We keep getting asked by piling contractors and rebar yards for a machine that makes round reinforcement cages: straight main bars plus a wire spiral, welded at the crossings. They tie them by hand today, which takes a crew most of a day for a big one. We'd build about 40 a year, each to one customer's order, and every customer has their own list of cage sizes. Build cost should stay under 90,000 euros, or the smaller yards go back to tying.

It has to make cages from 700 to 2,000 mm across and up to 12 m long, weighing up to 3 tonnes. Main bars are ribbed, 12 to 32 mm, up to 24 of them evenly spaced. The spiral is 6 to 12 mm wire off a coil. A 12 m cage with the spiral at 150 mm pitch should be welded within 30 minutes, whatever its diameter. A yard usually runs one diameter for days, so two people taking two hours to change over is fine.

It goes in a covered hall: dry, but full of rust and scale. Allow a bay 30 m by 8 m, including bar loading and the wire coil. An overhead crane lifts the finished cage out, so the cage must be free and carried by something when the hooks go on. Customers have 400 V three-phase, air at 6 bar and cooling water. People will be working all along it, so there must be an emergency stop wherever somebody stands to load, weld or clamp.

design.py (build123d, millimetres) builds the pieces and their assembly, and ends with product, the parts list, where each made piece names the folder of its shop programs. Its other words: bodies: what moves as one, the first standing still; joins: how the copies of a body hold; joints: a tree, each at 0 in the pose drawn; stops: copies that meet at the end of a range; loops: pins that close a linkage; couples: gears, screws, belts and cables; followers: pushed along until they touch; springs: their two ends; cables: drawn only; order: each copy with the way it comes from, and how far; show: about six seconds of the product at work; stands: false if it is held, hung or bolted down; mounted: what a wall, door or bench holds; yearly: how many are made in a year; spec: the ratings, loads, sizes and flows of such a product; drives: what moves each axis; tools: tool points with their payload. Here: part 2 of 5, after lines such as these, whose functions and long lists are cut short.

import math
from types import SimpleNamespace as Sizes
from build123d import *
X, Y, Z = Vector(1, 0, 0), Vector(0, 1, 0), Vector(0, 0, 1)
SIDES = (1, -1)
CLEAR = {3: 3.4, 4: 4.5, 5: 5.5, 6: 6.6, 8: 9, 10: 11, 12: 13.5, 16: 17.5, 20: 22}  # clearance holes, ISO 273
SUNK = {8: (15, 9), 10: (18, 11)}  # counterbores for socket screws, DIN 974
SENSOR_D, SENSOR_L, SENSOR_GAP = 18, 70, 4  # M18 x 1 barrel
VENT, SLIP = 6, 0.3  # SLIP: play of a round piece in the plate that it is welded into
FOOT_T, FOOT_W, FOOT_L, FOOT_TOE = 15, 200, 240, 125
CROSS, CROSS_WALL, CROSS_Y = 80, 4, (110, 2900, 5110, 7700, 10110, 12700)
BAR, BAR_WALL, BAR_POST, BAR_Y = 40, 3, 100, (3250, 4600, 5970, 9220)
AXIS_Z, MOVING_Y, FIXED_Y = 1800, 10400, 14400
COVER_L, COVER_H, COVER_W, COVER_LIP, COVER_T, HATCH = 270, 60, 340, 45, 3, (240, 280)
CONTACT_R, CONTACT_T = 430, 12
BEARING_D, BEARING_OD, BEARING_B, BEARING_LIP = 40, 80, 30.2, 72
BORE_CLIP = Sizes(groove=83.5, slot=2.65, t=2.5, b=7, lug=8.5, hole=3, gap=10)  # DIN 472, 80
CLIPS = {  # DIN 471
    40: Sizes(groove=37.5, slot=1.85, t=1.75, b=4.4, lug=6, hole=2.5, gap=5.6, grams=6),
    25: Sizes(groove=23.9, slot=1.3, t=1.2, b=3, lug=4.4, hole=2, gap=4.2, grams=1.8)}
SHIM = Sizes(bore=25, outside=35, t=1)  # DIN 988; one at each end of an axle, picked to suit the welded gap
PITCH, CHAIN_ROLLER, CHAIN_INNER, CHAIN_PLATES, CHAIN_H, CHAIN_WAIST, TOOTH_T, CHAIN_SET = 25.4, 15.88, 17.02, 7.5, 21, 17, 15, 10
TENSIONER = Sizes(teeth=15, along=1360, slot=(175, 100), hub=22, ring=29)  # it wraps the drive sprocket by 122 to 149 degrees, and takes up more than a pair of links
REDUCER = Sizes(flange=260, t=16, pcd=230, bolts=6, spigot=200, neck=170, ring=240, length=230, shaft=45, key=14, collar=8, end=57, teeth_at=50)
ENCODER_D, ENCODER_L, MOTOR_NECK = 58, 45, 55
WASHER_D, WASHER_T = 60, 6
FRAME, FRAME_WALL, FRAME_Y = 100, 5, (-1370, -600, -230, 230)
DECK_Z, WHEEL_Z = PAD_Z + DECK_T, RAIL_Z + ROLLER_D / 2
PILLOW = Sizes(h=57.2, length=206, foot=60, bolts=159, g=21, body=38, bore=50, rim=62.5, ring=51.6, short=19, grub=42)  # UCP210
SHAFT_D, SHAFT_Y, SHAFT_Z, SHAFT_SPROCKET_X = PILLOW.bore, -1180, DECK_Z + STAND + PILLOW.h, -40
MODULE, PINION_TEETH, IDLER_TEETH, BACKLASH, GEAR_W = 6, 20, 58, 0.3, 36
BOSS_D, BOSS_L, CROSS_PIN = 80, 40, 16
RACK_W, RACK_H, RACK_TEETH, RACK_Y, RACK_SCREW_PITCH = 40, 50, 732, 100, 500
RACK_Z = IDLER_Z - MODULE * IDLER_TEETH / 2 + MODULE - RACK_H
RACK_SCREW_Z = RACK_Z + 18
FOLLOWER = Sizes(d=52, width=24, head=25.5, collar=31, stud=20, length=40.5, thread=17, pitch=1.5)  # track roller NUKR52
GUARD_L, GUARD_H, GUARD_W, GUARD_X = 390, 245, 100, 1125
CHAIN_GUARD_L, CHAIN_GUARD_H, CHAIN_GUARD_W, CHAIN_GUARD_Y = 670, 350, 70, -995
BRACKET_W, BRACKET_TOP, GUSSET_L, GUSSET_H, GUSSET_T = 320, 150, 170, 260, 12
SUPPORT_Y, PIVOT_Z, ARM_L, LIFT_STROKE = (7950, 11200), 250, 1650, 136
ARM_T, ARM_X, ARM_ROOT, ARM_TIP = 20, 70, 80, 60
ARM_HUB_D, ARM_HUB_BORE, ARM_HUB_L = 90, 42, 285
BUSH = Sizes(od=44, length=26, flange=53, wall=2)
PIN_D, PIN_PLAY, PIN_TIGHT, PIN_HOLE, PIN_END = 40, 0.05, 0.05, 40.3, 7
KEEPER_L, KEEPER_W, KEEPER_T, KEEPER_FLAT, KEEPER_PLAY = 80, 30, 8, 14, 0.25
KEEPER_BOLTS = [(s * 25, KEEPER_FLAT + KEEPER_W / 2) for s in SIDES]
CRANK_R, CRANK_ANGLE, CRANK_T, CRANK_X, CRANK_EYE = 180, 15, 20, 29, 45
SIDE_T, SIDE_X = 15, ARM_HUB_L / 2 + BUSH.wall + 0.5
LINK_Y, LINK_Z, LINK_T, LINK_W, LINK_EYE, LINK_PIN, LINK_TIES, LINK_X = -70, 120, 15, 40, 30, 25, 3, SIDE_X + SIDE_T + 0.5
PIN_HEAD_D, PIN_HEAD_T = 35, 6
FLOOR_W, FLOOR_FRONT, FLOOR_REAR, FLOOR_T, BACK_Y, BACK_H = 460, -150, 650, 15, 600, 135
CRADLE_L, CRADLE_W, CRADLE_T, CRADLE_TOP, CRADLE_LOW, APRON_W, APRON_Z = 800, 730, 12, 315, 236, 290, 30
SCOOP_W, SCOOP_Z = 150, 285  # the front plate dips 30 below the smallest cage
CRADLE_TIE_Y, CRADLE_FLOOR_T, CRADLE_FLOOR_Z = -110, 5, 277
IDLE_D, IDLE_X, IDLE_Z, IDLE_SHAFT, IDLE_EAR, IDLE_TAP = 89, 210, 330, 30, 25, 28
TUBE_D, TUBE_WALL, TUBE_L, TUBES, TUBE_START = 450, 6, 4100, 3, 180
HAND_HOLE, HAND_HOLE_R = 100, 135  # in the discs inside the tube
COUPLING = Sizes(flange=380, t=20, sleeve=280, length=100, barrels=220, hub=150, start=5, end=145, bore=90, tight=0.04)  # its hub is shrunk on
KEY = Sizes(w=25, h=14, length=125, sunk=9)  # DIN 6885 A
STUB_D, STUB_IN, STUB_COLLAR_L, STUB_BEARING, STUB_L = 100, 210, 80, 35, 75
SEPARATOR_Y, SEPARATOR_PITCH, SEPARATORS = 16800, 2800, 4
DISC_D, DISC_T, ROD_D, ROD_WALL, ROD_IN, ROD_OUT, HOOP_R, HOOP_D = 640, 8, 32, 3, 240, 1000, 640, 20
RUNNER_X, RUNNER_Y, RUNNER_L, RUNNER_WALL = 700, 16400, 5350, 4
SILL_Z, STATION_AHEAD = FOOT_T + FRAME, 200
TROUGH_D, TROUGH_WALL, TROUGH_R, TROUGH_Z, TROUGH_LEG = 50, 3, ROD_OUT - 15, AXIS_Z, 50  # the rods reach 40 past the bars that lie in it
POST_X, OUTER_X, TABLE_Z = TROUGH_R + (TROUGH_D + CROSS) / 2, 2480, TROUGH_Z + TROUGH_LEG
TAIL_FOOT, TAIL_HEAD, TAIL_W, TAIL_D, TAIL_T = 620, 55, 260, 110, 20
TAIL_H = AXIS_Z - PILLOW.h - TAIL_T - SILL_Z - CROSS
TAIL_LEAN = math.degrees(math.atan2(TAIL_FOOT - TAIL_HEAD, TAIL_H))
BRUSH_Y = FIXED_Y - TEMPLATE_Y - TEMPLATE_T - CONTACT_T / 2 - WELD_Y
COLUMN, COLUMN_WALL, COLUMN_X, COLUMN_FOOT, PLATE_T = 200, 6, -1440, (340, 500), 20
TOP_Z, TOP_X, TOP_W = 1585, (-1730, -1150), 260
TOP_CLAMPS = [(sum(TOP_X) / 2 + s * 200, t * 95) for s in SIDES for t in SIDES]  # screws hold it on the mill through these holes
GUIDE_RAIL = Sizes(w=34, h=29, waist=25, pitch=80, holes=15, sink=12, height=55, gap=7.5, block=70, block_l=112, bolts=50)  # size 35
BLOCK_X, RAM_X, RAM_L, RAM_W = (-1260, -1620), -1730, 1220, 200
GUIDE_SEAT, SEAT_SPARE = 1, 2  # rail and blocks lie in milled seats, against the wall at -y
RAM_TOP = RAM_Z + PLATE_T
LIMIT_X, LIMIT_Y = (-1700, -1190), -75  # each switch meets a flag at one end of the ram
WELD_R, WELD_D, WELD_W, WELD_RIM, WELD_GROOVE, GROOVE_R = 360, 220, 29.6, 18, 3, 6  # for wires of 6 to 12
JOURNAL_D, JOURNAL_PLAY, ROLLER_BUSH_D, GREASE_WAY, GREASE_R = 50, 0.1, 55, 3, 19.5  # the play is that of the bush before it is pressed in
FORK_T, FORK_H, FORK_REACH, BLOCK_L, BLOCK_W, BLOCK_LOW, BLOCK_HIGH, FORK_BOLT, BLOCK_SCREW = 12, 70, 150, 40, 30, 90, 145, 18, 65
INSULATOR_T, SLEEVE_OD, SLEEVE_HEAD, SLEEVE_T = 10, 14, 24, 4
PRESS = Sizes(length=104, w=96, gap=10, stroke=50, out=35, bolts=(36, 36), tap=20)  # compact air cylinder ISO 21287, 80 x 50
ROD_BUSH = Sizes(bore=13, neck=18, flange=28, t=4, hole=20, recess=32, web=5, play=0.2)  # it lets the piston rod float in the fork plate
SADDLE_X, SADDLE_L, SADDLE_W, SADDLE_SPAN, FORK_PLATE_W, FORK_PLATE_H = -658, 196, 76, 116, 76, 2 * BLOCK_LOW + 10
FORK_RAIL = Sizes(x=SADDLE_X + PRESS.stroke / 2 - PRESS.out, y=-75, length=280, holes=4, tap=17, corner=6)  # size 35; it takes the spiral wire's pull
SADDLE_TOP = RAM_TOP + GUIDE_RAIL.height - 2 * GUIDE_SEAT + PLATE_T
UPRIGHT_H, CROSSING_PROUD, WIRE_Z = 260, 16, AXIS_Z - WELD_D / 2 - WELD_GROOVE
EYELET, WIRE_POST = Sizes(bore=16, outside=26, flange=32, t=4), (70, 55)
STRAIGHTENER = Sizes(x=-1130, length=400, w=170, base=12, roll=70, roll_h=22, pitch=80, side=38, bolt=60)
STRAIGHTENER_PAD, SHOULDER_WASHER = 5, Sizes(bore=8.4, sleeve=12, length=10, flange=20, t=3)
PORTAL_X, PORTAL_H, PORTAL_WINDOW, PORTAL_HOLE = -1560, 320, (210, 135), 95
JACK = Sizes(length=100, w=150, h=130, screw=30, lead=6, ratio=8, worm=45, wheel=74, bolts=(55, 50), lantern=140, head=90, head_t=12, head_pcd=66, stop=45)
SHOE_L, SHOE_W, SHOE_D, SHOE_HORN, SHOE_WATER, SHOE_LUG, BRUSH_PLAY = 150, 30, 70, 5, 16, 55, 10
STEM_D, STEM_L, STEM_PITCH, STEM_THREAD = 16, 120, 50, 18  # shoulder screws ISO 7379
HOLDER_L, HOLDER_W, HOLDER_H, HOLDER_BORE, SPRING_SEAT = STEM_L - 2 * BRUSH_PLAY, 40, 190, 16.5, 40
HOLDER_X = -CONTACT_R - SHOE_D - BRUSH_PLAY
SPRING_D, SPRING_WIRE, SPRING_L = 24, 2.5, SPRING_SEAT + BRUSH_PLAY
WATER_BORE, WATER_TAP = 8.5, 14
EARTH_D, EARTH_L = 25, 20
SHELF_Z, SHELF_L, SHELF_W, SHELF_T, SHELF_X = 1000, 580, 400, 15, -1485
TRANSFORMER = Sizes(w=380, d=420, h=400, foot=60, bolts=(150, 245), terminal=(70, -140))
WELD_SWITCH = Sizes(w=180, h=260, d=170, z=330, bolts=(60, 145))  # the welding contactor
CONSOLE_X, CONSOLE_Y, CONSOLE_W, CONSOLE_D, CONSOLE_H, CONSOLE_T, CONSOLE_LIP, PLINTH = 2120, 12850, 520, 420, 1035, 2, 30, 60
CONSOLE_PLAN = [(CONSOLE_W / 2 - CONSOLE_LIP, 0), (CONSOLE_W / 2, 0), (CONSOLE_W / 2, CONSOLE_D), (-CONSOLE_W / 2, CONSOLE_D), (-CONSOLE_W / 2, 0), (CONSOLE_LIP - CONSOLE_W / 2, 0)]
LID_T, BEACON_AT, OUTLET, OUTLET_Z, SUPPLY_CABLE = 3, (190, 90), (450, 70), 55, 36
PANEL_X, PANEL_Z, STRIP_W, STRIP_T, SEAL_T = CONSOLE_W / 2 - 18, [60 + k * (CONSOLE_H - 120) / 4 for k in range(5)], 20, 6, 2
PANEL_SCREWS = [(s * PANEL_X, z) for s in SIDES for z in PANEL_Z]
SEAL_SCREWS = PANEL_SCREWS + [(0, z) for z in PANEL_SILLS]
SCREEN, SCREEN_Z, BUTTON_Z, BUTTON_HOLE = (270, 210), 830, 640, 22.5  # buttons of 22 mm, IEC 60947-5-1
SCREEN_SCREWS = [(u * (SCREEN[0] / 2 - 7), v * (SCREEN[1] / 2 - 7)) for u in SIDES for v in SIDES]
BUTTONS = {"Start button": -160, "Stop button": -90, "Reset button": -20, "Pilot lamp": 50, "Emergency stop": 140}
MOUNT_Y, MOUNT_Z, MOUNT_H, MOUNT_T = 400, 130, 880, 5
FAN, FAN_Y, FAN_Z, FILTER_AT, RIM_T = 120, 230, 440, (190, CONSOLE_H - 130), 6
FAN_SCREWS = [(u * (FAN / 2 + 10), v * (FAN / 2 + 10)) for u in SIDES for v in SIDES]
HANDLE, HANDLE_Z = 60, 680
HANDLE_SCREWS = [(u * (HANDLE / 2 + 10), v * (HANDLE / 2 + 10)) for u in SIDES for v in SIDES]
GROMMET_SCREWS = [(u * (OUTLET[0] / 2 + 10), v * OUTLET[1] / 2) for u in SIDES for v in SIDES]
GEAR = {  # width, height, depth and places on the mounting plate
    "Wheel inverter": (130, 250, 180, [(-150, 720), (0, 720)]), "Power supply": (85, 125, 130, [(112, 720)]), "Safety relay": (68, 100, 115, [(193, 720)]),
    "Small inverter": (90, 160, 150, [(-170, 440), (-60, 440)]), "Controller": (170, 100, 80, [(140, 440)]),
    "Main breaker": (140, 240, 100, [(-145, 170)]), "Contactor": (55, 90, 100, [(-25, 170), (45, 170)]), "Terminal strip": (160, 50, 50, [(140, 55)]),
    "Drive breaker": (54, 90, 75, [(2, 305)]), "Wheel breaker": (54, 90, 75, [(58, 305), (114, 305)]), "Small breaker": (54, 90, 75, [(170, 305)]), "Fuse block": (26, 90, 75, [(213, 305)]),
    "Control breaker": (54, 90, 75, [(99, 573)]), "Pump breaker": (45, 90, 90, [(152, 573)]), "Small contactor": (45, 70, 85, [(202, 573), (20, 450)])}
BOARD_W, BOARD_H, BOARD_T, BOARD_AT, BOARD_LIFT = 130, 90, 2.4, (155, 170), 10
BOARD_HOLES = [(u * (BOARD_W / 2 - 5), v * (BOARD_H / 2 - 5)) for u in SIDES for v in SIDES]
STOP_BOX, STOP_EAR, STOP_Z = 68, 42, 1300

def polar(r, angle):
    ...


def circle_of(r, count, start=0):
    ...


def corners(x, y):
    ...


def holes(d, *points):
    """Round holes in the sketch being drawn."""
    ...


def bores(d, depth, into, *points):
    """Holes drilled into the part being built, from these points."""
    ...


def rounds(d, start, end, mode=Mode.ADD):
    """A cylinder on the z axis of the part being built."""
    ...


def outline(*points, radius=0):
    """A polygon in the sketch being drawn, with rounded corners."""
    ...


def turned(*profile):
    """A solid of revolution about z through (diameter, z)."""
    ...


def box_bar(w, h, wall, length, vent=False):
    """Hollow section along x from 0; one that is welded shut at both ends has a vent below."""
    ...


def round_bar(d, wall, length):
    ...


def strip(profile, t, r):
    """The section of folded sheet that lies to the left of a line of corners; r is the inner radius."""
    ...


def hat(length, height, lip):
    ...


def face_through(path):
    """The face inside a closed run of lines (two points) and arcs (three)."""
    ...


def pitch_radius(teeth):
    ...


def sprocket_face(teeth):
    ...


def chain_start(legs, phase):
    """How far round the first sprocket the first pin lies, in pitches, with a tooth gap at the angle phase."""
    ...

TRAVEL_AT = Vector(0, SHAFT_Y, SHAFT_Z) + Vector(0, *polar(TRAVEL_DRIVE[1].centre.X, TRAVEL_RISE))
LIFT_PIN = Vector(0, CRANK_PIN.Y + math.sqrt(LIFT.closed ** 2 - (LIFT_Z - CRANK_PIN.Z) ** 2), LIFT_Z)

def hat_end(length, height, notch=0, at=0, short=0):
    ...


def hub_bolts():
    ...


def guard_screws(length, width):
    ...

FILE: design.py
def make_sprocket_boss():  # z = 0 is the shoulder
    length = 1.5 * BOSS_L
    with BuildPart() as part:
        add(turned((SHAFT_D, -TOOTH_T), (BOSS_D - 12, -TOOTH_T), (BOSS_D - 10, 1 - TOOTH_T), (BOSS_D - 10, 0), (BOSS_D, 0), (BOSS_D, length - 1), (BOSS_D - 2, length), (SHAFT_D + 2, length), (SHAFT_D, length - 1)))
        bores(CROSS_PIN, BOSS_D, -X, (BOSS_D / 2, 0, BOSS_L))
    return part.part


def make_shaft_washer():
    with BuildPart() as part:
        with BuildSketch():
            Circle(WASHER_D / 2)
            holes(CLEAR[12], (0, 0))
        extrude(amount=WASHER_T)
    return part.part


def guard(length, height, width):
    with BuildPart() as part:
        extrude(strip(hat(length, height, COVER_LIP), COVER_T, COVER_T), amount=width / 2, both=True)
        bores(CLEAR[6], COVER_T, Y, *[(u, 0, v) for u, v in guard_screws(length, width)])
    return part.part


def make_chain_guard():
    return guard(CHAIN_GUARD_L, CHAIN_GUARD_H, CHAIN_GUARD_W)


def make_chain_guard_left_side():
    return hat_end(CHAIN_GUARD_L, CHAIN_GUARD_H, SHAFT_Z - DECK_Z, CHAIN_GUARD_Y - SHAFT_Y)


def make_chain_guard_right_side():  # the motor bracket shuts the rest
    return hat_end(CHAIN_GUARD_L, CHAIN_GUARD_H, SHAFT_Z - DECK_Z, SHAFT_Y - CHAIN_GUARD_Y, round(CHAIN_GUARD_Y + (CHAIN_GUARD_L + BRACKET_W) / 2 - TRAVEL_AT.Y) + 2)


def make_gear_guard():
    return guard(GUARD_L, GUARD_H, GUARD_W)


def make_guard_outer_side():
    return hat_end(GUARD_L, GUARD_H)


def make_guard_inner_side():
    return hat_end(GUARD_L, GUARD_H, notch=SHAFT_Z - DECK_Z)


# ---------------------------------------------------------------- cage supports

def pin_holes(*points, up=1):
    """Holes for pins, each with two M10 for its keeper plate, in the sketch being drawn."""
    holes(PIN_HOLE, *points)
    holes(10, *[(x + u, y + up * v) for x, y in points for u, v in KEEPER_BOLTS])


def make_support_floor():
    with BuildPart() as part:
        with BuildSketch():
            outline((-FLOOR_W / 2, FLOOR_FRONT), (FLOOR_W / 2, FLOOR_FRONT), (FLOOR_W / 2, FLOOR_REAR), (-FLOOR_W / 2, FLOOR_REAR), radius=15)
            holes(CLEAR[20], *[(s * (FLOOR_W / 2 - 33), y) for s in SIDES for y in (FLOOR_FRONT + 200, FLOOR_REAR - 40)])  # M20 floor anchors
        extrude(amount=FLOOR_T)
    return part.part


def make_support_side():
    front, rear, top = FLOOR_FRONT + 20, BACK_Y + SIDE_T, FLOOR_T + BACK_H
    with BuildPart() as part:
        with BuildSketch() as side:
            Polygon((front, FLOOR_T), (rear, FLOOR_T), (rear, top), (60, PIVOT_Z + 60), (-60, PIVOT_Z + 60), (front, top), align=None)
            fillet(side.vertices().group_by(Axis.Y)[-1], 50)
            pin_holes((0, PIVOT_Z), (LIFT_PIN.Y, LIFT_PIN.Z))
            holes(LINK_PIN, (LINK_Y, LINK_Z))
        extrude(amount=SIDE_T)
    return part.part


def make_cylinder_lug():
    with BuildPart() as part:
        with BuildSketch():
            outline((LIFT_PIN.Y - 38, FLOOR_T), (BACK_Y, FLOOR_T), (BACK_Y, FLOOR_T + BACK_H), (LIFT_PIN.Y - 38, FLOOR_T + BACK_H), radius=8)
            holes(PIN_HOLE, (LIFT_PIN.Y, LIFT_PIN.Z))
        extrude(amount=CRANK_T)
    return part.part


def make_support_back():
    with BuildPart() as part:
        with BuildSketch():
            Rectangle(2 * SIDE_X, BACK_H, align=(Align.CENTER, Align.MIN))
        extrude(amount=SIDE_T)
    return part.part


def lever(length, root, tip, t, tip_hole, taps=()):
    """A plate between two round ends, from the origin along +x."""
    lean = math.degrees(math.acos((root - tip) / length))
    a, b = polar(root, lean), polar(tip, lean)
    with BuildPart() as part:
        with BuildSketch():
            add(face_through([(a, (-root, 0), (a[0], -a[1])), ((a[0], -a[1]), (length + b[0], -b[1])), ((length + b[0], -b[1]), (length + tip, 0), (length + b[0], b[1])), ((length + b[0], b[1]), a)]))
            holes(ARM_HUB_D + SLIP, (0, 0))
            holes(tip_hole, (length, 0))
            for u, v in taps:
                holes(10, (length - v, u))
        extrude(amount=t)
    return part.part


def make_arm_plate():
    return lever(ARM_L, ARM_ROOT, ARM_TIP, ARM_T, ARM_HUB_D + SLIP)


def make_crank_plate():
    return lever(CRANK_R, ARM_ROOT, CRANK_EYE, CRANK_T, PIN_HOLE, KEEPER_BOLTS)


def make_arm_hub():
    end = ARM_HUB_L / 2
    half = [(ARM_HUB_D, end - 1), (ARM_HUB_D - 2, end), (BUSH.od + 1, end), (BUSH.od, end - 0.5), (BUSH.od, end - BUSH.length), (ARM_HUB_BORE, end - BUSH.length)]
    return turned(*half, *[(d, -z) for d, z in reversed(half)])


def make_arm_tie():
    return box_bar(BAR, BAR, BAR_WALL, 2 * ARM_X, vent=True)


def make_link():
    with BuildPart() as part:
        with BuildSketch() as link:
            Rectangle(ARM_L, LINK_W, align=(Align.MIN, Align.CENTER))
            with Locations((0, 0), (ARM_L, 0)):
                Circle(LINK_EYE)
            fillet(link.vertices().filter_by(lambda v: abs(abs(v.Y) - LINK_W / 2) < 0.01), 20)
            holes(LINK_PIN, (0, 0), (ARM_L, 0))
        extrude(amount=LINK_T)
    return part.part


def make_link_tie():
    return round_bar(LINK_PIN, 0, 2 * LINK_X)


def kept_pin(grip):
    """A pin with a slot toward +y for its keeper plate."""
    d, low, high = PIN_D - PIN_PLAY, -grip / 2 - 2, grip / 2 + KEEPER_T + PIN_END
    with BuildPart() as part:
        add(turned((0, low), (d - 2, low), (d, low + 1), (d, high - 1), (d - 2, high), (0, high)))
        with Locations((0, KEEPER_FLAT - KEEPER_PLAY, (grip + KEEPER_T) / 2)):
            Box(PIN_D, PIN_D, KEEPER_T + 2 * KEEPER_PLAY, align=(Align.CENTER, Align.MIN, Align.CENTER), mode=Mode.SUBTRACT)
    return part.part


def headed_pin(seat, grip):
    """A pin that is pressed in for the length of its seat, and ends in a circlip groove."""
    clip, d, tight, end = CLIPS[LINK_PIN], LINK_PIN - PIN_PLAY, LINK_PIN + PIN_TIGHT, grip + PIN_END
    return turned((0, -PIN_HEAD_T), (PIN_HEAD_D - 2, -PIN_HEAD_T), (PIN_HEAD_D, 1 - PIN_HEAD_T), (PIN_HEAD_D, 0), (tight, 0), (tight, seat - 1), (d, seat), (d, grip),
                  (clip.groove, grip), (clip.groove, grip + clip.slot), (d, grip + clip.slot), (d, end - 1), (d - 2, end), (0, end))


LONG_GRIP, EYE_GRIP, LINK_GRIP = 2 * (SIDE_X + SIDE_T), 2 * (CRANK_X + CRANK_T), LINK_X + LINK_T - SIDE_X + 0.2


def make_long_pin():
    return kept_pin(LONG_GRIP)


def make_eye_pin():
    return kept_pin(EYE_GRIP)


def make_keeper_plate():  # the origin is on the pin's axis
    with BuildPart() as part:
        with BuildSketch():
            with Locations((0, KEEPER_FLAT + KEEPER_W / 2)):
                RectangleRounded(KEEPER_L, KEEPER_W, 4)
            holes(CLEAR[10], *KEEPER_BOLTS)
        extrude(amount=KEEPER_T)
    return part.part


def make_link_pin():
    return headed_pin(SIDE_T, LINK_GRIP)


def make_cradle_side():
    end, low = CRADLE_L / 2, LINK_Z - 40
    with BuildPart() as part:
        with BuildSketch():
            outline((-end, CRADLE_LOW), (LINK_Y - 120, CRADLE_LOW), (LINK_Y - 40, low), (LINK_Y + 40, low), (LINK_Y + 200, CRADLE_LOW), (end, CRADLE_LOW), (end, CRADLE_TOP), (-end, CRADLE_TOP), radius=4)
            pin_holes((0, PIVOT_Z), up=-1)
            holes(LINK_PIN, (LINK_Y, LINK_Z))
        extrude(amount=SIDE_T)
    return part.part


def wing_top():
    """A cradle wing's upper edge, from its tip inward over the roller's ear."""
    return [(CRADLE_W / 2, CRADLE_TOP), (IDLE_X + 70, CRADLE_TOP), (IDLE_X + IDLE_EAR, IDLE_Z + IDLE_EAR), (IDLE_X - IDLE_EAR, IDLE_Z + IDLE_EAR), (SIDE_X - 10, CRADLE_TOP)]


def make_cradle_front():
    half = [(APRON_W / 2, APRON_Z), (APRON_W / 2, 170), (CRADLE_W / 2, 200), *wing_top()[:-1], (SCOOP_W / 2, SCOOP_Z)]
    with BuildPart() as part:
        with BuildSketch():
            outline(*half, *[(-x, z) for x, z in reversed(half)], radius=10)
            holes(CLEAR[16], *[(s * IDLE_X, IDLE_Z) for s in SIDES])
        extrude(amount=CRADLE_T)
    return part.part


def make_cradle_wing():
    with BuildPart() as part:
        with BuildSketch():
            outline((SIDE_X - 10, CRADLE_LOW - 10), (CRADLE_W / 2, CRADLE_LOW - 10), *wing_top(), radius=10)
            holes(CLEAR[16], (IDLE_X, IDLE_Z))
        extrude(amount=CRADLE_T)
    return part.part


def make_cradle_rail():
    return box_bar(BAR, BAR, BAR_WALL, CRADLE_L, vent=True)


def make_cradle_tie():
    return box_bar(BAR, BAR, BAR_WALL, 2 * SIDE_X, vent=True)


def make_cradle_floor():  # ties a side to its rail, under the roller
    with BuildPart() as part:
        with BuildSketch():
            Rectangle(CRADLE_W / 2 - BAR - SIDE_X - SIDE_T, CRADLE_L, align=(Align.MIN, Align.CENTER))
        extrude(amount=CRADLE_FLOOR_T)
    return part.part


# ---------------------------------------------------------------- feed rack

def make_centre_tube():
    return round_bar(TUBE_D, TUBE_WALL, TUBE_L)


def make_tube_disc():  # two carry each stub, and one backs each butt weld of the tube
    with BuildPart() as part:
        with BuildSketch():
            Circle((TUBE_D - SLIP) / 2 - TUBE_WALL)
            holes(STUB_D + SLIP, (0, 0))
            holes(HAND_HOLE, *circle_of(HAND_HOLE_R, 4))
        extrude(amount=DISC_T)
    return part.part


STUB_BACK = -STUB_IN - 10
HEAD_SHOULDER_Z, HEAD_STUB_L = TUBE_START - COUPLING.end, TUBE_START - COUPLING.start - 2
KEY_Z = (HEAD_SHOULDER_Z + HEAD_STUB_L) / 2


def stub(*outer):
    """A stub's round bar, with the profile of its outer end; z = 0 is the tube's end."""
    return turned((0, STUB_BACK), (STUB_D - 4, STUB_BACK), (STUB_D, STUB_BACK + 2), *outer)


def make_head_stub():
    d, shoulder, end = COUPLING.bore + COUPLING.tight, HEAD_SHOULDER_Z, HEAD_STUB_L
    with BuildPart() as part:
        add(stub((STUB_D, shoulder - 1), (STUB_D - 2, shoulder), (d, shoulder), (d, end - 2), (d - 2, end), (0, end)))
        with BuildSketch(Plane((0, COUPLING.bore / 2 - KEY.sunk, KEY_Z), x_dir=Z, z_dir=Y)):
            SlotOverall(KEY.length, KEY.w)
        extrude(amount=KEY.h, mode=Mode.SUBTRACT)
    return part.part


def make_tail_stub():
    end = STUB_COLLAR_L + STUB_L
    return stub((STUB_D, STUB_COLLAR_L - 1), (STUB_D - 2, STUB_COLLAR_L), (PILLOW.bore + 10, STUB_COLLAR_L), (PILLOW.bore, STUB_COLLAR_L + 10), (PILLOW.bore, end - 2), (PILLOW.bore - 2, end), (0, end))


def make_separator_disc():
    with BuildPart() as part:
        with BuildSketch():
            Circle(DISC_D / 2)
            holes(TUBE_D + SLIP, (0, 0))
        extrude(amount=DISC_T)
    return part.part


def make_separator_rod():
    return round_bar(ROD_D, ROD_WALL, ROD_OUT - ROD_IN)


def make_separator_hoop():
    with BuildPart() as part:
        Torus(HOOP_R, HOOP_D / 2)
    return part.part


def make_runner():
    return box_bar(FRAME, FRAME, RUNNER_WALL, RUNNER_L)


RACK_BARS = {"Station sill": OUTER_X + POST_X, "Trough post": TABLE_Z - SILL_Z - CROSS, "Outer post": TABLE_Z - FOOT_T, "Loading arm": OUTER_X - POST_X - CROSS, "Top rail": SEPARATOR_PITCH - CROSS, "Tail sill": 2 * RUNNER_X + FRAME}


def make_station_sill():
    return box_bar(CROSS, CROSS, CROSS_WALL, RACK_BARS["Station sill"])


def make_trough_post():
    return box_bar(CROSS, CROSS, CROSS_WALL, RACK_BARS["Trough post"])


def make_outer_post():
    with BuildPart() as part:
        add(box_bar(CROSS, CROSS, CROSS_WALL, RACK_BARS["Outer post"]))
        bores(5, CROSS_WALL, Y, *[(STOP_Z - FOOT_T + s * STOP_EAR, -CROSS / 2, 0) for s in SIDES])  # for an emergency stop
    return part.part


def make_loading_arm():
    return box_bar(CROSS, CROSS, CROSS_WALL, RACK_BARS["Loading arm"], vent=True)


def make_top_rail():
    return box_bar(CROSS, CROSS, CROSS_WALL, RACK_BARS["Top rail"], vent=True)


def make_tail_sill():
    return box_bar(CROSS, CROSS, CROSS_WALL, RACK_BARS["Tail sill"])


def make_trough():
    with BuildPart() as part:
        with BuildLine() as path:
            Line((-TROUGH_R, TROUGH_LEG), (-TROUGH_R, 0))
            ThreePointArc((-TROUGH_R, 0), (0, -TROUGH_R), (TROUGH_R, 0))
            Line((TROUGH_R, 0), (TROUGH_R, TROUGH_LEG))
        with BuildSketch(Plane((-TROUGH_R, TROUGH_LEG), z_dir=-Y)):
            Circle(TROUGH_D / 2)
            Circle(TROUGH_D / 2 - TROUGH_WALL, mode=Mode.SUBTRACT)
        sweep(path=path.line)
    return part.part


TAIL_LEG = TAIL_H / math.cos(math.radians(TAIL_LEAN))


def make_tail_leg():
    cut = X.rotate(Axis.Z, -TAIL_LEAN)
    with BuildPart() as part:
        with Locations((-CROSS, 0, 0)):
            add(box_bar(CROSS, CROSS, CROSS_WALL, TAIL_LEG + 2 * CROSS, vent=True))
        split(bisect_by=Plane((0, 0, 0), z_dir=cut))
        split(bisect_by=Plane((TAIL_LEG, 0, 0), z_dir=-cut))
    return part.part


def make_tail_plate():
    with BuildPart() as part:
        with BuildSketch():
            RectangleRounded(TAIL_W, TAIL_D, 10)
            holes(16, *[(s * PILLOW.bolts / 2, 0) for s in SIDES])
        extrude(amount=TAIL_T)
    return part.part


# ---------------------------------------------------------------- welding unit

def make_column_foot():
    with BuildPart() as part:
        with BuildSketch():
            RectangleRounded(*COLUMN_FOOT, 15)
            holes(CLEAR[20], *corners(COLUMN_FOOT[0] / 2 - 40, COLUMN_FOOT[1] / 2 - 40))  # M20 floor anchors
        extrude(amount=PLATE_T)
    return part.part


COLUMN_L, VALVE_Z = TOP_Z - 2 * PLATE_T, 1150


def make_column():
    with BuildPart() as part:
        add(box_bar(COLUMN, COLUMN, COLUMN_WALL, COLUMN_L))
        bores(5, COLUMN_WALL, -Z, *[(z - PLATE_T, s * STOP_EAR, COLUMN / 2) for s in SIDES for z in (STOP_Z, VALVE_Z)])
        bores(8, COLUMN_WALL, Z, *[(WELD_SWITCH.z - PLATE_T + v, u, -COLUMN / 2) for u, v in corners(*WELD_SWITCH.bolts)])
    return part.part


def block_screws():
    return [(x + u, v) for x in BLOCK_X for u, v in corners(GUIDE_RAIL.bolts / 2, GUIDE_RAIL.bolts / 2)]


def make_column_top():
    with BuildPart() as part:
        with BuildSketch():
            outline((TOP_X[0], -TOP_W / 2), (TOP_X[1], -TOP_W / 2), (TOP_X[1], TOP_W / 2), (TOP_X[0], TOP_W / 2), radius=10)
            holes(CLEAR[8], *block_screws())
            holes(SENSOR_D + 0.5, *[(x, LIMIT_Y) for x in LIMIT_X])
            holes(CLEAR[6], *TOP_CLAMPS)
        extrude(amount=PLATE_T)
        with Locations((TOP_X[0], -GUIDE_RAIL.block / 2, PLATE_T - GUIDE_SEAT)):
            Box(TOP_X[1] - TOP_X[0], GUIDE_RAIL.block + SEAT_SPARE, GUIDE_SEAT, align=Align.MIN, mode=Mode.SUBTRACT)
    return part.part


def make_shelf():
    with BuildPart() as part:
        with BuildSketch():
            RectangleRounded(SHELF_W, SHELF_L, 10)
            holes(16, *corners(*TRANSFORMER.bolts))
        extrude(amount=SHELF_T)
    return part.part


def make_shelf_knee():
    with BuildPart() as part:
        with BuildSketch():
            outline((12, 0), (SHELF_L - 100, 0), (SHELF_L - 100, 30), (30, SHELF_W), (0, SHELF_W), (0, 12))
        extrude(amount=GUSSET_T)
    return part.part


def make_portal():
    with BuildPart() as part:
        with BuildSketch() as portal:
            Rectangle(TOP_W, PORTAL_H, align=(Align.CENTER, Align.MIN))
            fillet(portal.vertices().group_by(Axis.Y)[-1], 20)
            RectangleRounded(PORTAL_WINDOW[0], 2 * PORTAL_WINDOW[1], 10, mode=Mode.SUBTRACT)
            holes(PORTAL_HOLE, (0, AXIS_Z - TOP_Z))
            holes(CLEAR[10], *[(y, AXIS_Z - TOP_Z + z) for y, z in corners(*JACK.bolts)])
        extrude(amount=PLATE_T)
    return part.part


def rail_screws(count=GUIDE_RAIL.holes):
    return [(k - (count - 1) / 2) * GUIDE_RAIL.pitch for k in range(count)]


def holder_screws():
    return [HOLDER_X - HOLDER_L / 2 + s * HOLDER_L / 4 for s in SIDES]


def straightener_rolls():
    """Where the five rolls stand, turn about on either side of the wire; a screw stands opposite all but the middle one."""
    return [(k * STRAIGHTENER.pitch, 1 if k % 2 else -1) for k in range(-2, 3)]


def straightener_screws():
    return [(x, -side * STRAIGHTENER.bolt) for x, side in straightener_rolls() if x]


def make_ram():
    with BuildPart() as part:
        Box(RAM_L, RAM_W, PLATE_T, align=(Align.MIN, Align.CENTER, Align.CENTER))
        with Locations((0, -GUIDE_RAIL.w / 2, -PLATE_T / 2)):
            Box(RAM_L, GUIDE_RAIL.w + SEAT_SPARE, GUIDE_SEAT, align=Align.MIN, mode=Mode.SUBTRACT)
        bores(8, PLATE_T, -Z, *[(RAM_L / 2 + x, 0, PLATE_T / 2) for x in rail_screws()])
        bores(8, PLATE_T, -Z, *[(STRAIGHTENER.x - RAM_X + x, y, PLATE_T / 2) for x, y in straightener_screws()])
        bores(CLEAR[10], PLATE_T, -Z, *[(x - RAM_X, BRUSH_Y, PLATE_T / 2) for x in holder_screws()])
        with BuildSketch(Plane.XY.offset(PLATE_T / 2)):
            with Locations((FORK_RAIL.x - RAM_X, FORK_RAIL.y + SEAT_SPARE / 2)):
                RectangleRounded(FORK_RAIL.length + 2 * FORK_RAIL.corner, GUIDE_RAIL.w + SEAT_SPARE, FORK_RAIL.corner)
        extrude(amount=-GUIDE_SEAT, mode=Mode.SUBTRACT)
        for d, depth in ((CLEAR[8], PLATE_T), SUNK[8]):
            bores(d, depth, Z, *[(FORK_RAIL.x - RAM_X + x, FORK_RAIL.y, -PLATE_T / 2) for x in rail_screws(FORK_RAIL.holes)])
    return part.part


def make_wire_post():  # the spiral wire comes to it from a free-standing reel on insulating feet; the origin is on the wire
    with BuildPart() as part:
        with BuildSketch() as post:
            with Locations((0, RAM_TOP - WIRE_Z)):
                Rectangle(*WIRE_POST, align=(Align.CENTER, Align.MIN))
            fillet(post.vertices().group_by(Axis.Y)[-1], 15)
            holes(EYELET.outside + SLIP, (0, 0))
        extrude(amount=PLATE_T)
    return part.part


def make_straightener_pad():  # insulates the straightener, and so the wire, from the ram
    with BuildPart() as part:
        with BuildSketch():
            RectangleRounded(STRAIGHTENER.length + 10, STRAIGHTENER.w + 10, 8)
            holes(CLEAR[8], *straightener_screws())
        extrude(amount=STRAIGHTENER_PAD)
    return part.part


def make_upright():  # the origin is on the jack's axis
    with BuildPart() as part:
        with BuildSketch() as upright:
            with Locations((0, RAM_TOP - AXIS_Z)):
                Rectangle(RAM_W - 30, UPRIGHT_H, align=(Align.CENTER, Align.MIN))
            fillet(upright.vertices().group_by(Axis.Y)[-1], 20)
            holes(CLEAR[10], *corners(*PRESS.bolts))
            holes(8, *circle_of(JACK.head_pcd / 2, 4, 45))
            holes(EYELET.outside + SLIP, (0, WIRE_Z - AXIS_Z))  # a ceramic eyelet leads the spiral wire under the roller
        extrude(amount=PLATE_T)
        bores(*SUNK[10], Z, *corners(*PRESS.bolts))
    return part.part


def saddle_screws():
    return [(s * SADDLE_SPAN / 2 + u, v) for s in SIDES for u, v in corners(GUIDE_RAIL.bolts / 2, GUIDE_RAIL.bolts / 2)]


def make_fork_saddle():  # the origin is on its top, over the rail, and z runs downward
    inner = FORK_RAIL.y + FORK_PLATE_W / 2
    with BuildPart() as part:
        with BuildSketch():
            with Locations((0, inner + SADDLE_W / 2)):
                RectangleRounded(SADDLE_L, SADDLE_W, 3)
            holes(CLEAR[8], *saddle_screws())
        extrude(amount=PLATE_T)
        with Locations((0, GUIDE_RAIL.block / 2, PLATE_T)):
            Box(SADDLE_L, SADDLE_W, GUIDE_SEAT, align=(Align.CENTER, Align.MAX, Align.MAX), mode=Mode.SUBTRACT)
    return part.part


def make_fork_plate():  # the origin is on the piston rod's face
    side, end, step = FORK_PLATE_W / 2, FORK_PLATE_H / 2, SADDLE_TOP - AXIS_Z
    with BuildPart() as part:
        with BuildSketch() as plate:
            Polygon((side, -end), (side, end), (-side, end), (-side - SADDLE_W, step + PLATE_T), (-side - SADDLE_W, step), (-side, step), (-side, -end), align=None)
            fillet(plate.vertices().filter_by(lambda v: abs(v.Y - step) > 1), 6)
            holes(ROD_BUSH.hole, (0, 0))
            holes(10, *[(0, s * BLOCK_SCREW) for s in SIDES])
        extrude(amount=PLATE_T)
        rounds(ROD_BUSH.recess, ROD_BUSH.web, PLATE_T, Mode.SUBTRACT)
    return part.part


def make_rod_bush():
    b, neck = ROD_BUSH, ROD_BUSH.web + ROD_BUSH.play
    return turned((b.bore, 0), (b.neck, 0), (b.neck, neck), (b.flange, neck), (b.flange, neck + b.t - 0.5), (b.flange - 1, neck + b.t), (b.bore, neck + b.t))


def make_insulator():
    with BuildPart() as part:
        with BuildSketch():
            RectangleRounded(BLOCK_W + 40, FORK_PLATE_H, 6)
            holes(CLEAR[10], *[(0, s * BLOCK_SCREW) for s in SIDES])
        extrude(amount=INSULATOR_T)
    return part.part


def make_insulating_bush():  # z = 0 is under the head
    return turned((10.5, 0.5 - BLOCK_L), (SLEEVE_OD - 1, 0.5 - BLOCK_L), (SLEEVE_OD - 0.2, 0.9 - BLOCK_L), (SLEEVE_OD - 0.2, 0), (SLEEVE_HEAD, 0), (SLEEVE_HEAD, SLEEVE_T), (10.5, SLEEVE_T))


def make_fork_block():  # x runs upward and z toward the cage
    with BuildPart() as part:
        Box(BLOCK_LOW + BLOCK_HIGH, BLOCK_W, BLOCK_L, align=(Align.MIN, Align.CENTER, Align.CENTER))
        bores(SLEEVE_OD, BLOCK_L, Z, *[(BLOCK_LOW + s * BLOCK_SCREW, 0, -BLOCK_L / 2) for s in SIDES])
        bores(CLEAR[10], BLOCK_W, Y, *[(BLOCK_LOW + s * FORK_BOLT, -BLOCK_W / 2, 0) for s in SIDES])
        bores(12, 24, -X, (BLOCK_LOW + BLOCK_HIGH, 0, 0))
    return part.part


def make_fork_cheek():  # the origin is on the axle
    back = -FORK_REACH - BLOCK_L / 2
    with BuildPart() as part:
        with BuildSketch():
            add(face_through([((0, FORK_H / 2), (back, FORK_H / 2)), ((back, FORK_H / 2), (back, -FORK_H / 2)), ((back, -FORK_H / 2), (0, -FORK_H / 2)), ((0, -FORK_H / 2), (FORK_H / 2, 0), (0, FORK_H / 2))]))
            holes(LINK_PIN, (0, 0))
            holes(CLEAR[10], *[(-FORK_REACH, s * FORK_BOLT) for s in SIDES])
            holes(6, (0, -GREASE_R))
        extrude(amount=FORK_T)
    return part.part


def make_welding_roller():  # chromium-zirconium copper
    taper = (WELD_W - WELD_RIM) / 2
    with BuildPart() as part:
        add(turned((ROLLER_BUSH_D, 0), (WELD_D - 4 * taper, 0), (WELD_D, taper), (WELD_D, WELD_W - taper), (WELD_D - 4 * taper, WELD_W), (ROLLER_BUSH_D + 2, WELD_W), (ROLLER_BUSH_D, WELD_W - 1)))
        with Locations((0, 0, WELD_W / 2)):
            Torus(WELD_D / 2 - WELD_GROOVE + GROOVE_R, GROOVE_R, mode=Mode.SUBTRACT)
    return part.part


def make_roller_bush():
    tight = ROLLER_BUSH_D + PIN_TIGHT
    return turned((JOURNAL_D, 0), (tight - 1, 0), (tight, 1), (tight, WELD_W), (JOURNAL_D + 1, WELD_W), (JOURNAL_D, WELD_W - 0.5))

def make_roller_pin():  # pressed into both cheeks, with the cooling water through its middle; chromium-zirconium copper
    d, tight, shoulder, end = JOURNAL_D - JOURNAL_PLAY, LINK_PIN + PIN_TIGHT, BLOCK_W / 2, BLOCK_W / 2 + FORK_T
    half = [(d, shoulder - 0.5), (d - 1, shoulder), (tight, shoulder), (tight, end - 1), (tight - 1, end), (10, end), (10, end - WATER_TAP), (WATER_BORE, end - WATER_TAP)]
    with BuildPart() as part:
        add(turned(*half, *[(size, -z) for size, z in reversed(half)]))
        bores(GREASE_WAY, BLOCK_W, -Z, (0, -GREASE_R, shoulder))  # conductive grease, from a nipple in each cheek to the journal's unloaded side
        bores(GREASE_WAY, d / 2 - GREASE_R, Y, (0, -d / 2, 0))
    return part.part


def stem_heights():
    return [AXIS_Z - RAM_TOP + s * STEM_PITCH / 2 for s in SIDES]


def make_brush_holder():  # it insulates the shoe from the ram; x runs upward and z toward the cage
    with BuildPart() as part:
        Box(HOLDER_H, HOLDER_W, HOLDER_L, align=(Align.MIN, Align.CENTER, Align.CENTER))
        for d, depth in ((HOLDER_BORE, HOLDER_L), (SPRING_D + 1, SPRING_SEAT)):
            bores(d, depth, -Z, *[(x, 0, HOLDER_L / 2) for x in stem_heights()])
        bores(10, 30, X, *[(0, 0, s * HOLDER_L / 4) for s in SIDES])
    return part.part


SHOE_FACE = (SHOE_HORN - SHOE_D) / 2


def make_contact_shoe():  # the one for the ring of 700 cages; x runs upward and z away from the cage
    with BuildPart() as part:
        Box(SHOE_L, SHOE_W, SHOE_D + SHOE_HORN, align=(Align.MIN, Align.CENTER, Align.CENTER))
        bores(2 * CONTACT_R, SHOE_W, Y, (SHOE_L / 2, -SHOE_W / 2, SHOE_FACE - CONTACT_R))
        bores(WATER_BORE, SHOE_L, X, (0, 0, SHOE_FACE + SHOE_WATER))
        for x, into in ((0, X), (SHOE_L, -X)):
            bores(10, WATER_TAP, into, (x, 0, SHOE_FACE + SHOE_WATER))
        bores(12, 24, -X, (SHOE_L, 0, SHOE_FACE + SHOE_LUG))
        bores(12, STEM_THREAD + 4, -Z, *[((SHOE_L + s * STEM_PITCH) / 2, 0, SHOE_FACE + SHOE_D) for s in SIDES])
    return part.part


def make_earth_boss():
    return turned((8, 0), (EARTH_D, 0), (EARTH_D, EARTH_L - 1), (EARTH_D - 2, EARTH_L), (8, EARTH_L))


def make_brush_spring():
    return turned((SPRING_D - 2 * SPRING_WIRE, 0), (SPRING_D, 0), (SPRING_D, SPRING_L), (SPRING_D - 2 * SPRING_WIRE, SPRING_L))


# ---------------------------------------------------------------- console

def make_console_shell():
    with BuildPart() as part:
        extrude(strip(CONSOLE_PLAN, CONSOLE_T, CONSOLE_T), amount=CONSOLE_H, dir=Z)
        with BuildSketch(Plane.XZ.offset(-CONSOLE_D)):
            with Locations((0, OUTLET_Z)):
                SlotOverall(*OUTLET)  # cables leave here
                with Locations(*GROMMET_SCREWS):
                    Circle(CLEAR[4] / 2)
        extrude(amount=CONSOLE_T, mode=Mode.SUBTRACT)
        with BuildSketch(Plane.YZ.offset(CONSOLE_W / 2)):
            for y, z, size, screws in ((FAN_Y, FAN_Z, FAN, FAN_SCREWS), (FAN_Y, HANDLE_Z, HANDLE, HANDLE_SCREWS), (*FILTER_AT, FAN, FAN_SCREWS)):  # for the fan, the breaker's handle and the outlet filter
                with Locations((y, z)):
                    RectangleRounded(size + 2, size + 2, 3)
                    with Locations(*screws):
                        Circle(CLEAR[4] / 2)
        extrude(amount=-CONSOLE_T, mode=Mode.SUBTRACT)
        bores(CLEAR[5], CONSOLE_T, Y, *[(x, 0, z) for x, z in PANEL_SCREWS])
    return part.part


def make_tapped_strip():
    with BuildPart() as part:
        with BuildSketch():
            with Locations((0, CONSOLE_H / 2)):
                RectangleRounded(STRIP_W, PANEL_Z[-1] - PANEL_Z[0] + STRIP_W, 3)
            holes(5, *[(0, z) for z in PANEL_Z])
        extrude(amount=STRIP_T)
    return part.part


def console_lid(beacon):
    with BuildPart() as part:
        with BuildSketch():
            RectangleRounded(CONSOLE_W, CONSOLE_D, 2 * CONSOLE_T, align=(Align.CENTER, Align.MIN))
            if beacon:
                holes(BUTTON_HOLE, BEACON_AT)
        extrude(amount=LID_T)
    return part.part


def make_console_top():
    return console_lid(beacon=True)


def make_console_floor():
    return console_lid(beacon=False)


def make_panel_sill():  # closes the frame that the shell's lips make for the seal
    with BuildPart() as part:
        with BuildSketch():
            Rectangle(CONSOLE_W - 2 * CONSOLE_LIP, STRIP_W)
            holes(5, (0, 0))
        extrude(amount=CONSOLE_T + STRIP_T)
    return part.part


def make_panel_seal():  # cut from 3 mm foam rubber, and drawn as the panel presses it
    with BuildPart() as part:
        with BuildSketch():
            with Locations((0, CONSOLE_H / 2)):
                RectangleRounded(CONSOLE_W - 4 * CONSOLE_T, CONSOLE_H, 4)
                Rectangle(CONSOLE_W - 2 * CONSOLE_LIP, CONSOLE_H - 2 * STRIP_W, mode=Mode.SUBTRACT)
            holes(CLEAR[5], *SEAL_SCREWS)
        extrude(amount=SEAL_T)
    return part.part


def make_plinth():
    length = CONSOLE_W - PLINTH
    with BuildPart() as part:
        add(box_bar(PLINTH, PLINTH, BAR_WALL, length))
        bores(CLEAR[12], BAR_WALL, Z, *[(x, 0, -PLINTH / 2) for x in (20, length - 20)])  # M12 floor anchors
    return part.part


def make_console_panel():
    with BuildPart() as part:
        with BuildSketch():
            RectangleRounded(CONSOLE_W - 4 * CONSOLE_T, CONSOLE_H, 4, align=(Align.CENTER, Align.MIN))
            with Locations((0, SCREEN_Z)):
                RectangleRounded(SCREEN[0] - 30, SCREEN[1] - 30, 2, mode=Mode.SUBTRACT)
                holes(CLEAR[4], *SCREEN_SCREWS)
            holes(BUTTON_HOLE, *[(x, BUTTON_Z) for x in BUTTONS.values()])
            holes(CLEAR[5], *SEAL_SCREWS)
        extrude(amount=CONSOLE_T)
    return part.part


def gear_screws(name, x, y):
    return [(x, y + s * (GEAR[name][1] / 2 + 9)) for s in SIDES]


def make_mounting_plate():
    with BuildPart() as part:
        with BuildSketch():
            Rectangle(CONSOLE_W - 2 * CONSOLE_T, MOUNT_H, align=(Align.CENTER, Align.MIN))
            holes(5, *[p for name, unit in GEAR.items() for at in unit[3] for p in gear_screws(name, *at)])
            holes(3, *[(BOARD_AT[0] + x, BOARD_AT[1] + y) for x, y in BOARD_HOLES])
        extrude(amount=MOUNT_T)
    return part.part


def make_relay_board():
    with BuildPart() as part:
        with BuildSketch():
            Rectangle(BOARD_W, BOARD_H)
            holes(3.2, *BOARD_HOLES)
        extrude(amount=BOARD_T)
    return part.part


# ---------------------------------------------------------------- standard parts

HEXAGON = {4: (7, 2.8, 3.2), 8: (13, 5.3, 6.8), 10: (16, 6.4, 8.4), 12: (18, 7.5, 10.8), 16: (24, 10, 14.8), 20: (30, 12.5, 18)}  # across flats, head, nut
SOCKET = {3: (5.5, 2.5), 4: (7, 3), 5: (8.5, 4), 6: (10, 5), 8: (13, 6), 10: (16, 8), 12: (18, 10)}  # head, key
WASHERS = {10: (10.5, 20, 2), 12: (13, 19.5, 2), 16: (17, 30, 3), 20: (21, 37, 3)}  # bore, outside, thickness


def hexagon(flats, start, end, mode=Mode.ADD):
    with BuildSketch(Plane.XY.offset(start), mode=Mode.PRIVATE) as section:
        RegularPolygon(flats / 2, 6, major_radius=False)
    extrude(section.sketch, amount=end - start, dir=Z, mode=mode)


def shank(d, length):
    return turned((0, -length), (d - 1.2, -length), (d, 0.6 - length), (d, 0), (0, 0))


def make_bolt(d, length):
    with BuildPart() as part:
        hexagon(HEXAGON[d][0], 0, HEXAGON[d][1])
        add(shank(d, length))
    return part.part


def make_screw(d, length):
    with BuildPart() as part:
        rounds(SOCKET[d][0], 0, d)
        hexagon(SOCKET[d][1], 0.45 * d, d, Mode.SUBTRACT)
        add(shank(d, length))
    return part.part


def make_grub_screw():
    with BuildPart() as part:
        add(shank(8, 8))
        hexagon(4, -3, 0, Mode.SUBTRACT)
    return part.part


def make_nut(d):
    with BuildPart() as part:
        hexagon(HEXAGON[d][0], 0, HEXAGON[d][2])
        rounds(d, 0, HEXAGON[d][2], Mode.SUBTRACT)
    return part.part


def make_washer(d):
    bore, outside, t = WASHERS[d]
    return turned((bore, 0), (outside, 0), (outside, t), (bore, t))


def make_shim():
    return turned((SHIM.bore, 0), (SHIM.outside, 0), (SHIM.outside, SHIM.t), (SHIM.bore, SHIM.t))


def make_shoulder_washer():  # z = 0 is under the flange
    w = SHOULDER_WASHER
    return turned((w.bore, -w.length), (w.sleeve, -w.length), (w.sleeve, 0), (w.flange, 0), (w.flange, w.t), (w.bore, w.t))


def make_parallel_key():
    with BuildPart() as part:
        with BuildSketch():
            SlotOverall(KEY.length, KEY.w)
        extrude(amount=KEY.h)
    return part.part


def make_grease_nipple():
    with BuildPart() as part:
        add(shank(6, 5.5))
        hexagon(7, 0, 3)
        add(turned((0, 3), (6, 3), (4.9, 4.4), (4.9, 5.8), (6.5, 6.8), (6.5, 7.9), (3.2, 10.5), (0, 10.5)))
        rounds(2.5, -5.5, 3, Mode.SUBTRACT)
    return part.part


def make_spring_pin(d, length):  # as fitted; it is 0.5 larger when free
    return turned((0.6 * d, 0), (d - 1, 0), (d, 2), (d, length - 2), (d - 1, length), (0.6 * d, length))


def circlip(clip, way):
    """A circlip that stands out from its groove's floor, outward for way 1; it thins toward the lugs at -y."""
    floor, beside = clip.groove / 2, clip.gap / 2 + clip.hole
    lug = floor + way * clip.lug
    with BuildPart() as part:
        with BuildSketch():
            Circle(floor + clip.lug)
            with Locations((0, way * 0.2 * clip.b)):
                Circle(floor + way * 0.8 * clip.b, mode=Mode.INTERSECT if way > 0 else Mode.SUBTRACT)
            with Locations((0, -min(floor, lug) + 1)):
                Rectangle(clip.gap + 4 * clip.hole, clip.lug + 1, align=(Align.CENTER, Align.MAX))
            Circle(max(floor, lug), mode=Mode.INTERSECT)
            Circle(min(floor, lug), mode=Mode.SUBTRACT)
            Rectangle(clip.gap, 2 * floor, align=(Align.CENTER, Align.MAX), mode=Mode.SUBTRACT)
            holes(clip.hole, *[(s * beside, -math.sqrt((lug - way * clip.hole) ** 2 - beside ** 2)) for s in SIDES])
        extrude(amount=clip.t)
    return part.part


def make_shaft_circlip(d):
    return circlip(CLIPS[d], 1)


def make_bore_circlip():
    return circlip(BORE_CLIP, -1)


def make_bearing_inner_ring():
    return turned((BEARING_D, 1), (BEARING_D + 2, 0), (54, 0), (54, 6), (62, 6), (62, BEARING_B - 6), (54, BEARING_B - 6), (54, BEARING_B), (BEARING_D + 2, BEARING_B), (BEARING_D, BEARING_B - 1))


def make_bearing_outer_ring():
    return turned((54.1, 0), (BEARING_OD - 2, 0), (BEARING_OD, 1), (BEARING_OD, BEARING_B - 1), (BEARING_OD - 2, BEARING_B), (54.1, BEARING_B), (54.1, BEARING_B - 5.95), (62.1, BEARING_B - 5.95), (62.1, 5.95), (54.1, 5.95))


def make_follower_stud():  # z = 0 is the shoulder
    f = FOLLOWER
    with BuildPart() as part:
        add(shank(f.stud, f.length))
        rounds(f.collar, 0, f.head)
        rounds(f.collar + 6, 6, f.head - 6)
        hexagon(8, f.head - 6, f.head, Mode.SUBTRACT)
    return part.part


def make_follower_ring():
    f, low = FOLLOWER, (FOLLOWER.head - FOLLOWER.width) / 2
    half = [(f.d, low + 1), (f.d - 2, low), (f.collar + 0.1, low), (f.collar + 0.1, 5.95), (f.collar + 6.1, 5.95)]
    return turned(*half, *[(d, f.head - z) for d, z in reversed(half)])


def make_coupling_sleeve():  # z = 0 is the flange's face
    c = COUPLING
    with BuildPart() as part:
        add(turned((c.hub + 1, 0), (c.flange, 0), (c.flange, c.t), (c.sleeve, c.t), (c.sleeve, c.length), (c.hub + 1, c.length), (c.hub + 1, c.length - 20), (c.barrels + 0.1, c.length - 20), (c.barrels + 0.1, c.t), (c.hub + 1, c.t)))
        bores(CLEAR[16], c.t, Z, *hub_bolts())
    return part.part


def make_coupling_hub():  # with its ring of barrel rollers
    c = COUPLING
    with BuildPart() as part:
        rounds(c.hub, c.start, c.end)
        rounds(c.barrels, c.t + 5, c.length - 25)
        keyed_bore(c.bore, KEY.w, c.start, c.end, KEY.h - KEY.sunk + 0.4)
    return part.part


def make_flanged_bush():
    low = BUSH.wall - BUSH.length
    return turned((PIN_D, low), (BUSH.od - 0.8, low), (BUSH.od, low + 1), (BUSH.od, 0), (BUSH.flange, 0), (BUSH.flange, BUSH.wall), (PIN_D, BUSH.wall))


def make_pillow_block():  # the shaft lies along z, the foot toward -y
    with BuildPart() as part:
        with Locations((0, -PILLOW.h, 0)):
            Box(PILLOW.length, PILLOW.g, PILLOW.foot, align=(Align.CENTER, Align.MIN, Align.CENTER))
        fillet(part.edges().filter_by(Axis.Y), 18)
        with BuildSketch():
            Circle(PILLOW.h - 1)
            outline((-60, 10 - PILLOW.h), (60, 10 - PILLOW.h), (PILLOW.h - 2, 0), (2 - PILLOW.h, 0))
        extrude(amount=PILLOW.body / 2, both=True)
        rounds(PILLOW.rim + 0.1, -PILLOW.foot, PILLOW.foot, Mode.SUBTRACT)
        rounds(PILLOW.rim + 12.1, -6.05, 6.05, Mode.SUBTRACT)
        with BuildSketch(Plane.XZ.offset(PILLOW.h)):
            with GridLocations(PILLOW.bolts, 1, 2, 1):
                SlotOverall(25, 20)
        extrude(amount=-PILLOW.g, mode=Mode.SUBTRACT)
    return part.part


def make_pillow_ring():
    with BuildPart() as part:
        rounds(PILLOW.rim, -PILLOW.short, PILLOW.ring - PILLOW.short)
        rounds(PILLOW.rim + 12, -6, 6)
        rounds(PILLOW.bore, -PILLOW.foot, PILLOW.foot, Mode.SUBTRACT)
        bores(8, PILLOW.rim / 2, -Y, (0, PILLOW.rim / 2, GRUB_AT))
    return part.part


GRUB_AT = PILLOW.ring - PILLOW.short - 7


def make_rack():  # x runs along it and z is its width; its butted lengths are drawn as one
    pitch, lean = math.pi * MODULE, math.tan(math.radians(20))
    root, half = RACK_H - 2.25 * MODULE, (pitch - BACKLASH) / 4
    points = [(0, 0), (RACK_TEETH * pitch, 0), (RACK_TEETH * pitch, root)]
    for k in range(RACK_TEETH, 0, -1):
        middle = (k - 0.5) * pitch
        points += [(middle + half + 1.25 * MODULE * lean, root), (middle + half - MODULE * lean, RACK_H), (middle - half + MODULE * lean, RACK_H), (middle - half - 1.25 * MODULE * lean, root)]
    seats = [(y - RACK_Y, RACK_SCREW_Z - RACK_Z) for y in rack_screws()]
    face = Face(Wire.make_polygon([*points, (0, root)]), [Wire.make_circle(CLEAR[12] / 2, Plane(p)) for p in seats])
    return Part([Solid.extrude(face, Z * RACK_W)])


def rack_screws():
    return range(RACK_SCREW_PITCH // 2, int(RACK_Y + RACK_TEETH * math.pi * MODULE), RACK_SCREW_PITCH)


def make_chain(legs, phase):
    """A closed chain about z; the large sprocket is at the origin and the driving one on +x. Its links are drawn as one solid."""
    pins, s = [], chain_start(legs, phase)
    for leg in legs:
        while s < leg.wrap + leg.run:
            seated = min(s, leg.wrap)
            pins.append(leg.centre + Vector(*polar(pitch_radius(leg.teeth), leg.comes + 90 - seated * 360 / leg.teeth)) + Vector(*polar((s - seated) * PITCH, leg.goes)))
            s += 1
        s -= leg.wrap + leg.run
    links = list(zip(pins[-1:] + pins[:-1], pins, pins[1:] + pins[:1]))
    edge = lambda side: Wire.make_polygon([p for a, b, c in links for p in (b + Z.cross(c - a).normalized() * side * CHAIN_H / 2, (b + c) / 2 + Z.cross(c - b).normalized() * side * CHAIN_WAIST / 2)])
    plates = Face(edge(1), [edge(-1)])
    sides = [Solid.extrude(Pos(0, 0, z) * plates, CHAIN_PLATES * Z) for z in (CHAIN_INNER / 2, -CHAIN_INNER / 2 - CHAIN_PLATES)]
    rollers = [Solid.make_cylinder(CHAIN_ROLLER / 2, CHAIN_INNER, Plane(pin - CHAIN_INNER / 2 * Z)) for pin in pins]
    return Part(sides[0].fuse(*rollers, sides[1], glue=True).solids())


def keyed_bore(d, key, start, end, deep=3.5):
    """A bore with its DIN 6885 keyway toward +y, in the part being built."""
    rounds(d, start, end, Mode.SUBTRACT)
    with Locations((0, 0, (start + end) / 2)):
        Box(key, d / 2 + deep, abs(end - start), align=(Align.CENTER, Align.MIN, Align.CENTER), mode=Mode.SUBTRACT)


def key_on(d, key, start, end):
    with Locations((0, 0, (start + end) / 2)):
        Box(key, d / 2 + 3, abs(end - start), align=(Align.CENTER, Align.MIN, Align.CENTER))


SPROCKET_END = REDUCER.teeth_at + TOOTH_T / 2 + 0.5


def make_drive_sprocket(teeth):  # in its reducer's coordinates
    with BuildPart() as part:
        extrude(Pos(0, 0, REDUCER.teeth_at - TOOTH_T / 2) * sprocket_face(teeth), amount=TOOTH_T, dir=Z)
        rounds(85, REDUCER.collar, SPROCKET_END)
        keyed_bore(REDUCER.shaft, REDUCER.key, REDUCER.collar, SPROCKET_END)
    return part.part


def make_tensioner_sprocket():  # with its bearing's outer ring
    with BuildPart() as part:
        extrude(Pos(0, 0, -TOOTH_T / 2) * sprocket_face(TENSIONER.teeth), amount=TOOTH_T, dir=Z)
        rounds(TENSIONER.ring + 0.1, -TOOTH_T, TOOTH_T, Mode.SUBTRACT)
        rounds(TENSIONER.ring + 8.1, -4.05, 4.05, Mode.SUBTRACT)
    return part.part


def make_tensioner_ring():
    with BuildPart() as part:
        rounds(TENSIONER.ring, -TENSIONER.hub / 2, TENSIONER.hub / 2)
        rounds(TENSIONER.ring + 8, -4, 4)
        rounds(20.1, -TENSIONER.hub, TENSIONER.hub, Mode.SUBTRACT)
    return part.part


def make_reducer_housing(motor):  # z = 0 is the output flange's face
    r, back = REDUCER, -REDUCER.length
    with BuildPart() as part:
        add(turned((60.1, 4), (r.spigot, 4), (r.spigot, 0), (r.flange, 0), (r.flange, -r.t), (r.neck, -r.t), (r.neck, -85), (r.ring, -105), (r.ring, -160), (motor.spigot - 20 if motor.flange > r.ring else 120, -175),
                   (motor.spigot - 20 if motor.flange > r.ring else 120, back + 16), (motor.flange, back + 16), (motor.flange, back), (motor.spigot, back), (motor.spigot, back + 5), (70.1, back + 5), (70.1, -150.1),
                   (190, -150.1), (190, -104.9), (60.1, -104.9)))
        bores(CLEAR[10], r.t, -Z, *circle_of(r.pcd / 2, r.bolts, 30))
        bores(motor.bolt, 16, Z, *[(x, y, back) for x, y in circle_of(motor.pcd / 2, 4, 45)])
    return part.part


def make_reducer_output():
    r = REDUCER
    with BuildPart() as part:
        add(turned((0, r.end - 28), (12, r.end - 28), (12, r.end), (r.shaft - 2, r.end), (r.shaft, r.end - 1), (r.shaft, r.collar), (60, r.collar), (60, -105), (170, -105), (170, -125), (0, -125)))
        key_on(r.shaft, r.key, r.collar + 3, r.end - 3)
        rounds(12, r.end - 28, r.end, Mode.SUBTRACT)
    return part.part


def make_reducer_eccentric(motor):  # with its cycloid disc
    with BuildPart() as part:
        rounds(70, 6 - REDUCER.length, -150)
        rounds(180, -150, -125.1)
        keyed_bore(motor.shaft, motor.key, -REDUCER.length, motor.end + 1 - REDUCER.length)
    return part.part


def motor_stack(m):
    """Where the fins begin and end, and where the fan cowl ends; z = 0 is the flange's face."""
    return -m.t - MOTOR_NECK, 0.4 * m.body - m.length, -m.length - m.brake


def terminal_box(m):
    return Vector(0, m.top, motor_stack(m)[0] - m.box / 2)


def make_motor_stator(m):
    front, back, _ = motor_stack(m)
    with BuildPart() as part:
        with BuildSketch(Plane.XY.offset(back)):
            Circle(0.44 * m.body)
            with PolarLocations(0.45 * m.body, 24, 7.5):
                Rectangle(0.1 * m.body, 4)
        extrude(amount=front - back)
        rounds(m.neck, front, -m.t)
        rounds(m.flange, -m.t, 0)
        rounds(m.spigot, 0, 3.5)
        with Locations(terminal_box(m)):
            Box(m.box, m.top - 0.4 * m.body, m.box, align=(Align.CENTER, Align.MAX, Align.CENTER))
        rounds(m.shaft + 0.1, back, 4, Mode.SUBTRACT)
        rounds(0.52 * m.body, back + 15, front - 5, Mode.SUBTRACT)
        bores(CLEAR[m.bolt], m.t, -Z, *circle_of(m.pcd / 2, 4, 45))
    return part.part


def make_motor_rotor(m):  # with the brake's disc and the fan
    front, back, end = motor_stack(m)
    with BuildPart() as part:
        rounds(m.shaft, end + 10, m.end)
        rounds(10, end - 20, end + 10)
        rounds(0.52 * m.body - 1, back + 15.1, front - 5.1)
        key_on(m.shaft, m.key, 8, m.end - 4)
        if m.brake:
            rounds(0.5 * m.body, back - 11, back - 0.3)
        with Locations((0, 0, end + 0.2 * m.body)):
            with PolarLocations(0.2 * m.body, 7):
                Box(0.38 * m.body, 3, 0.16 * m.body)
    return part.part
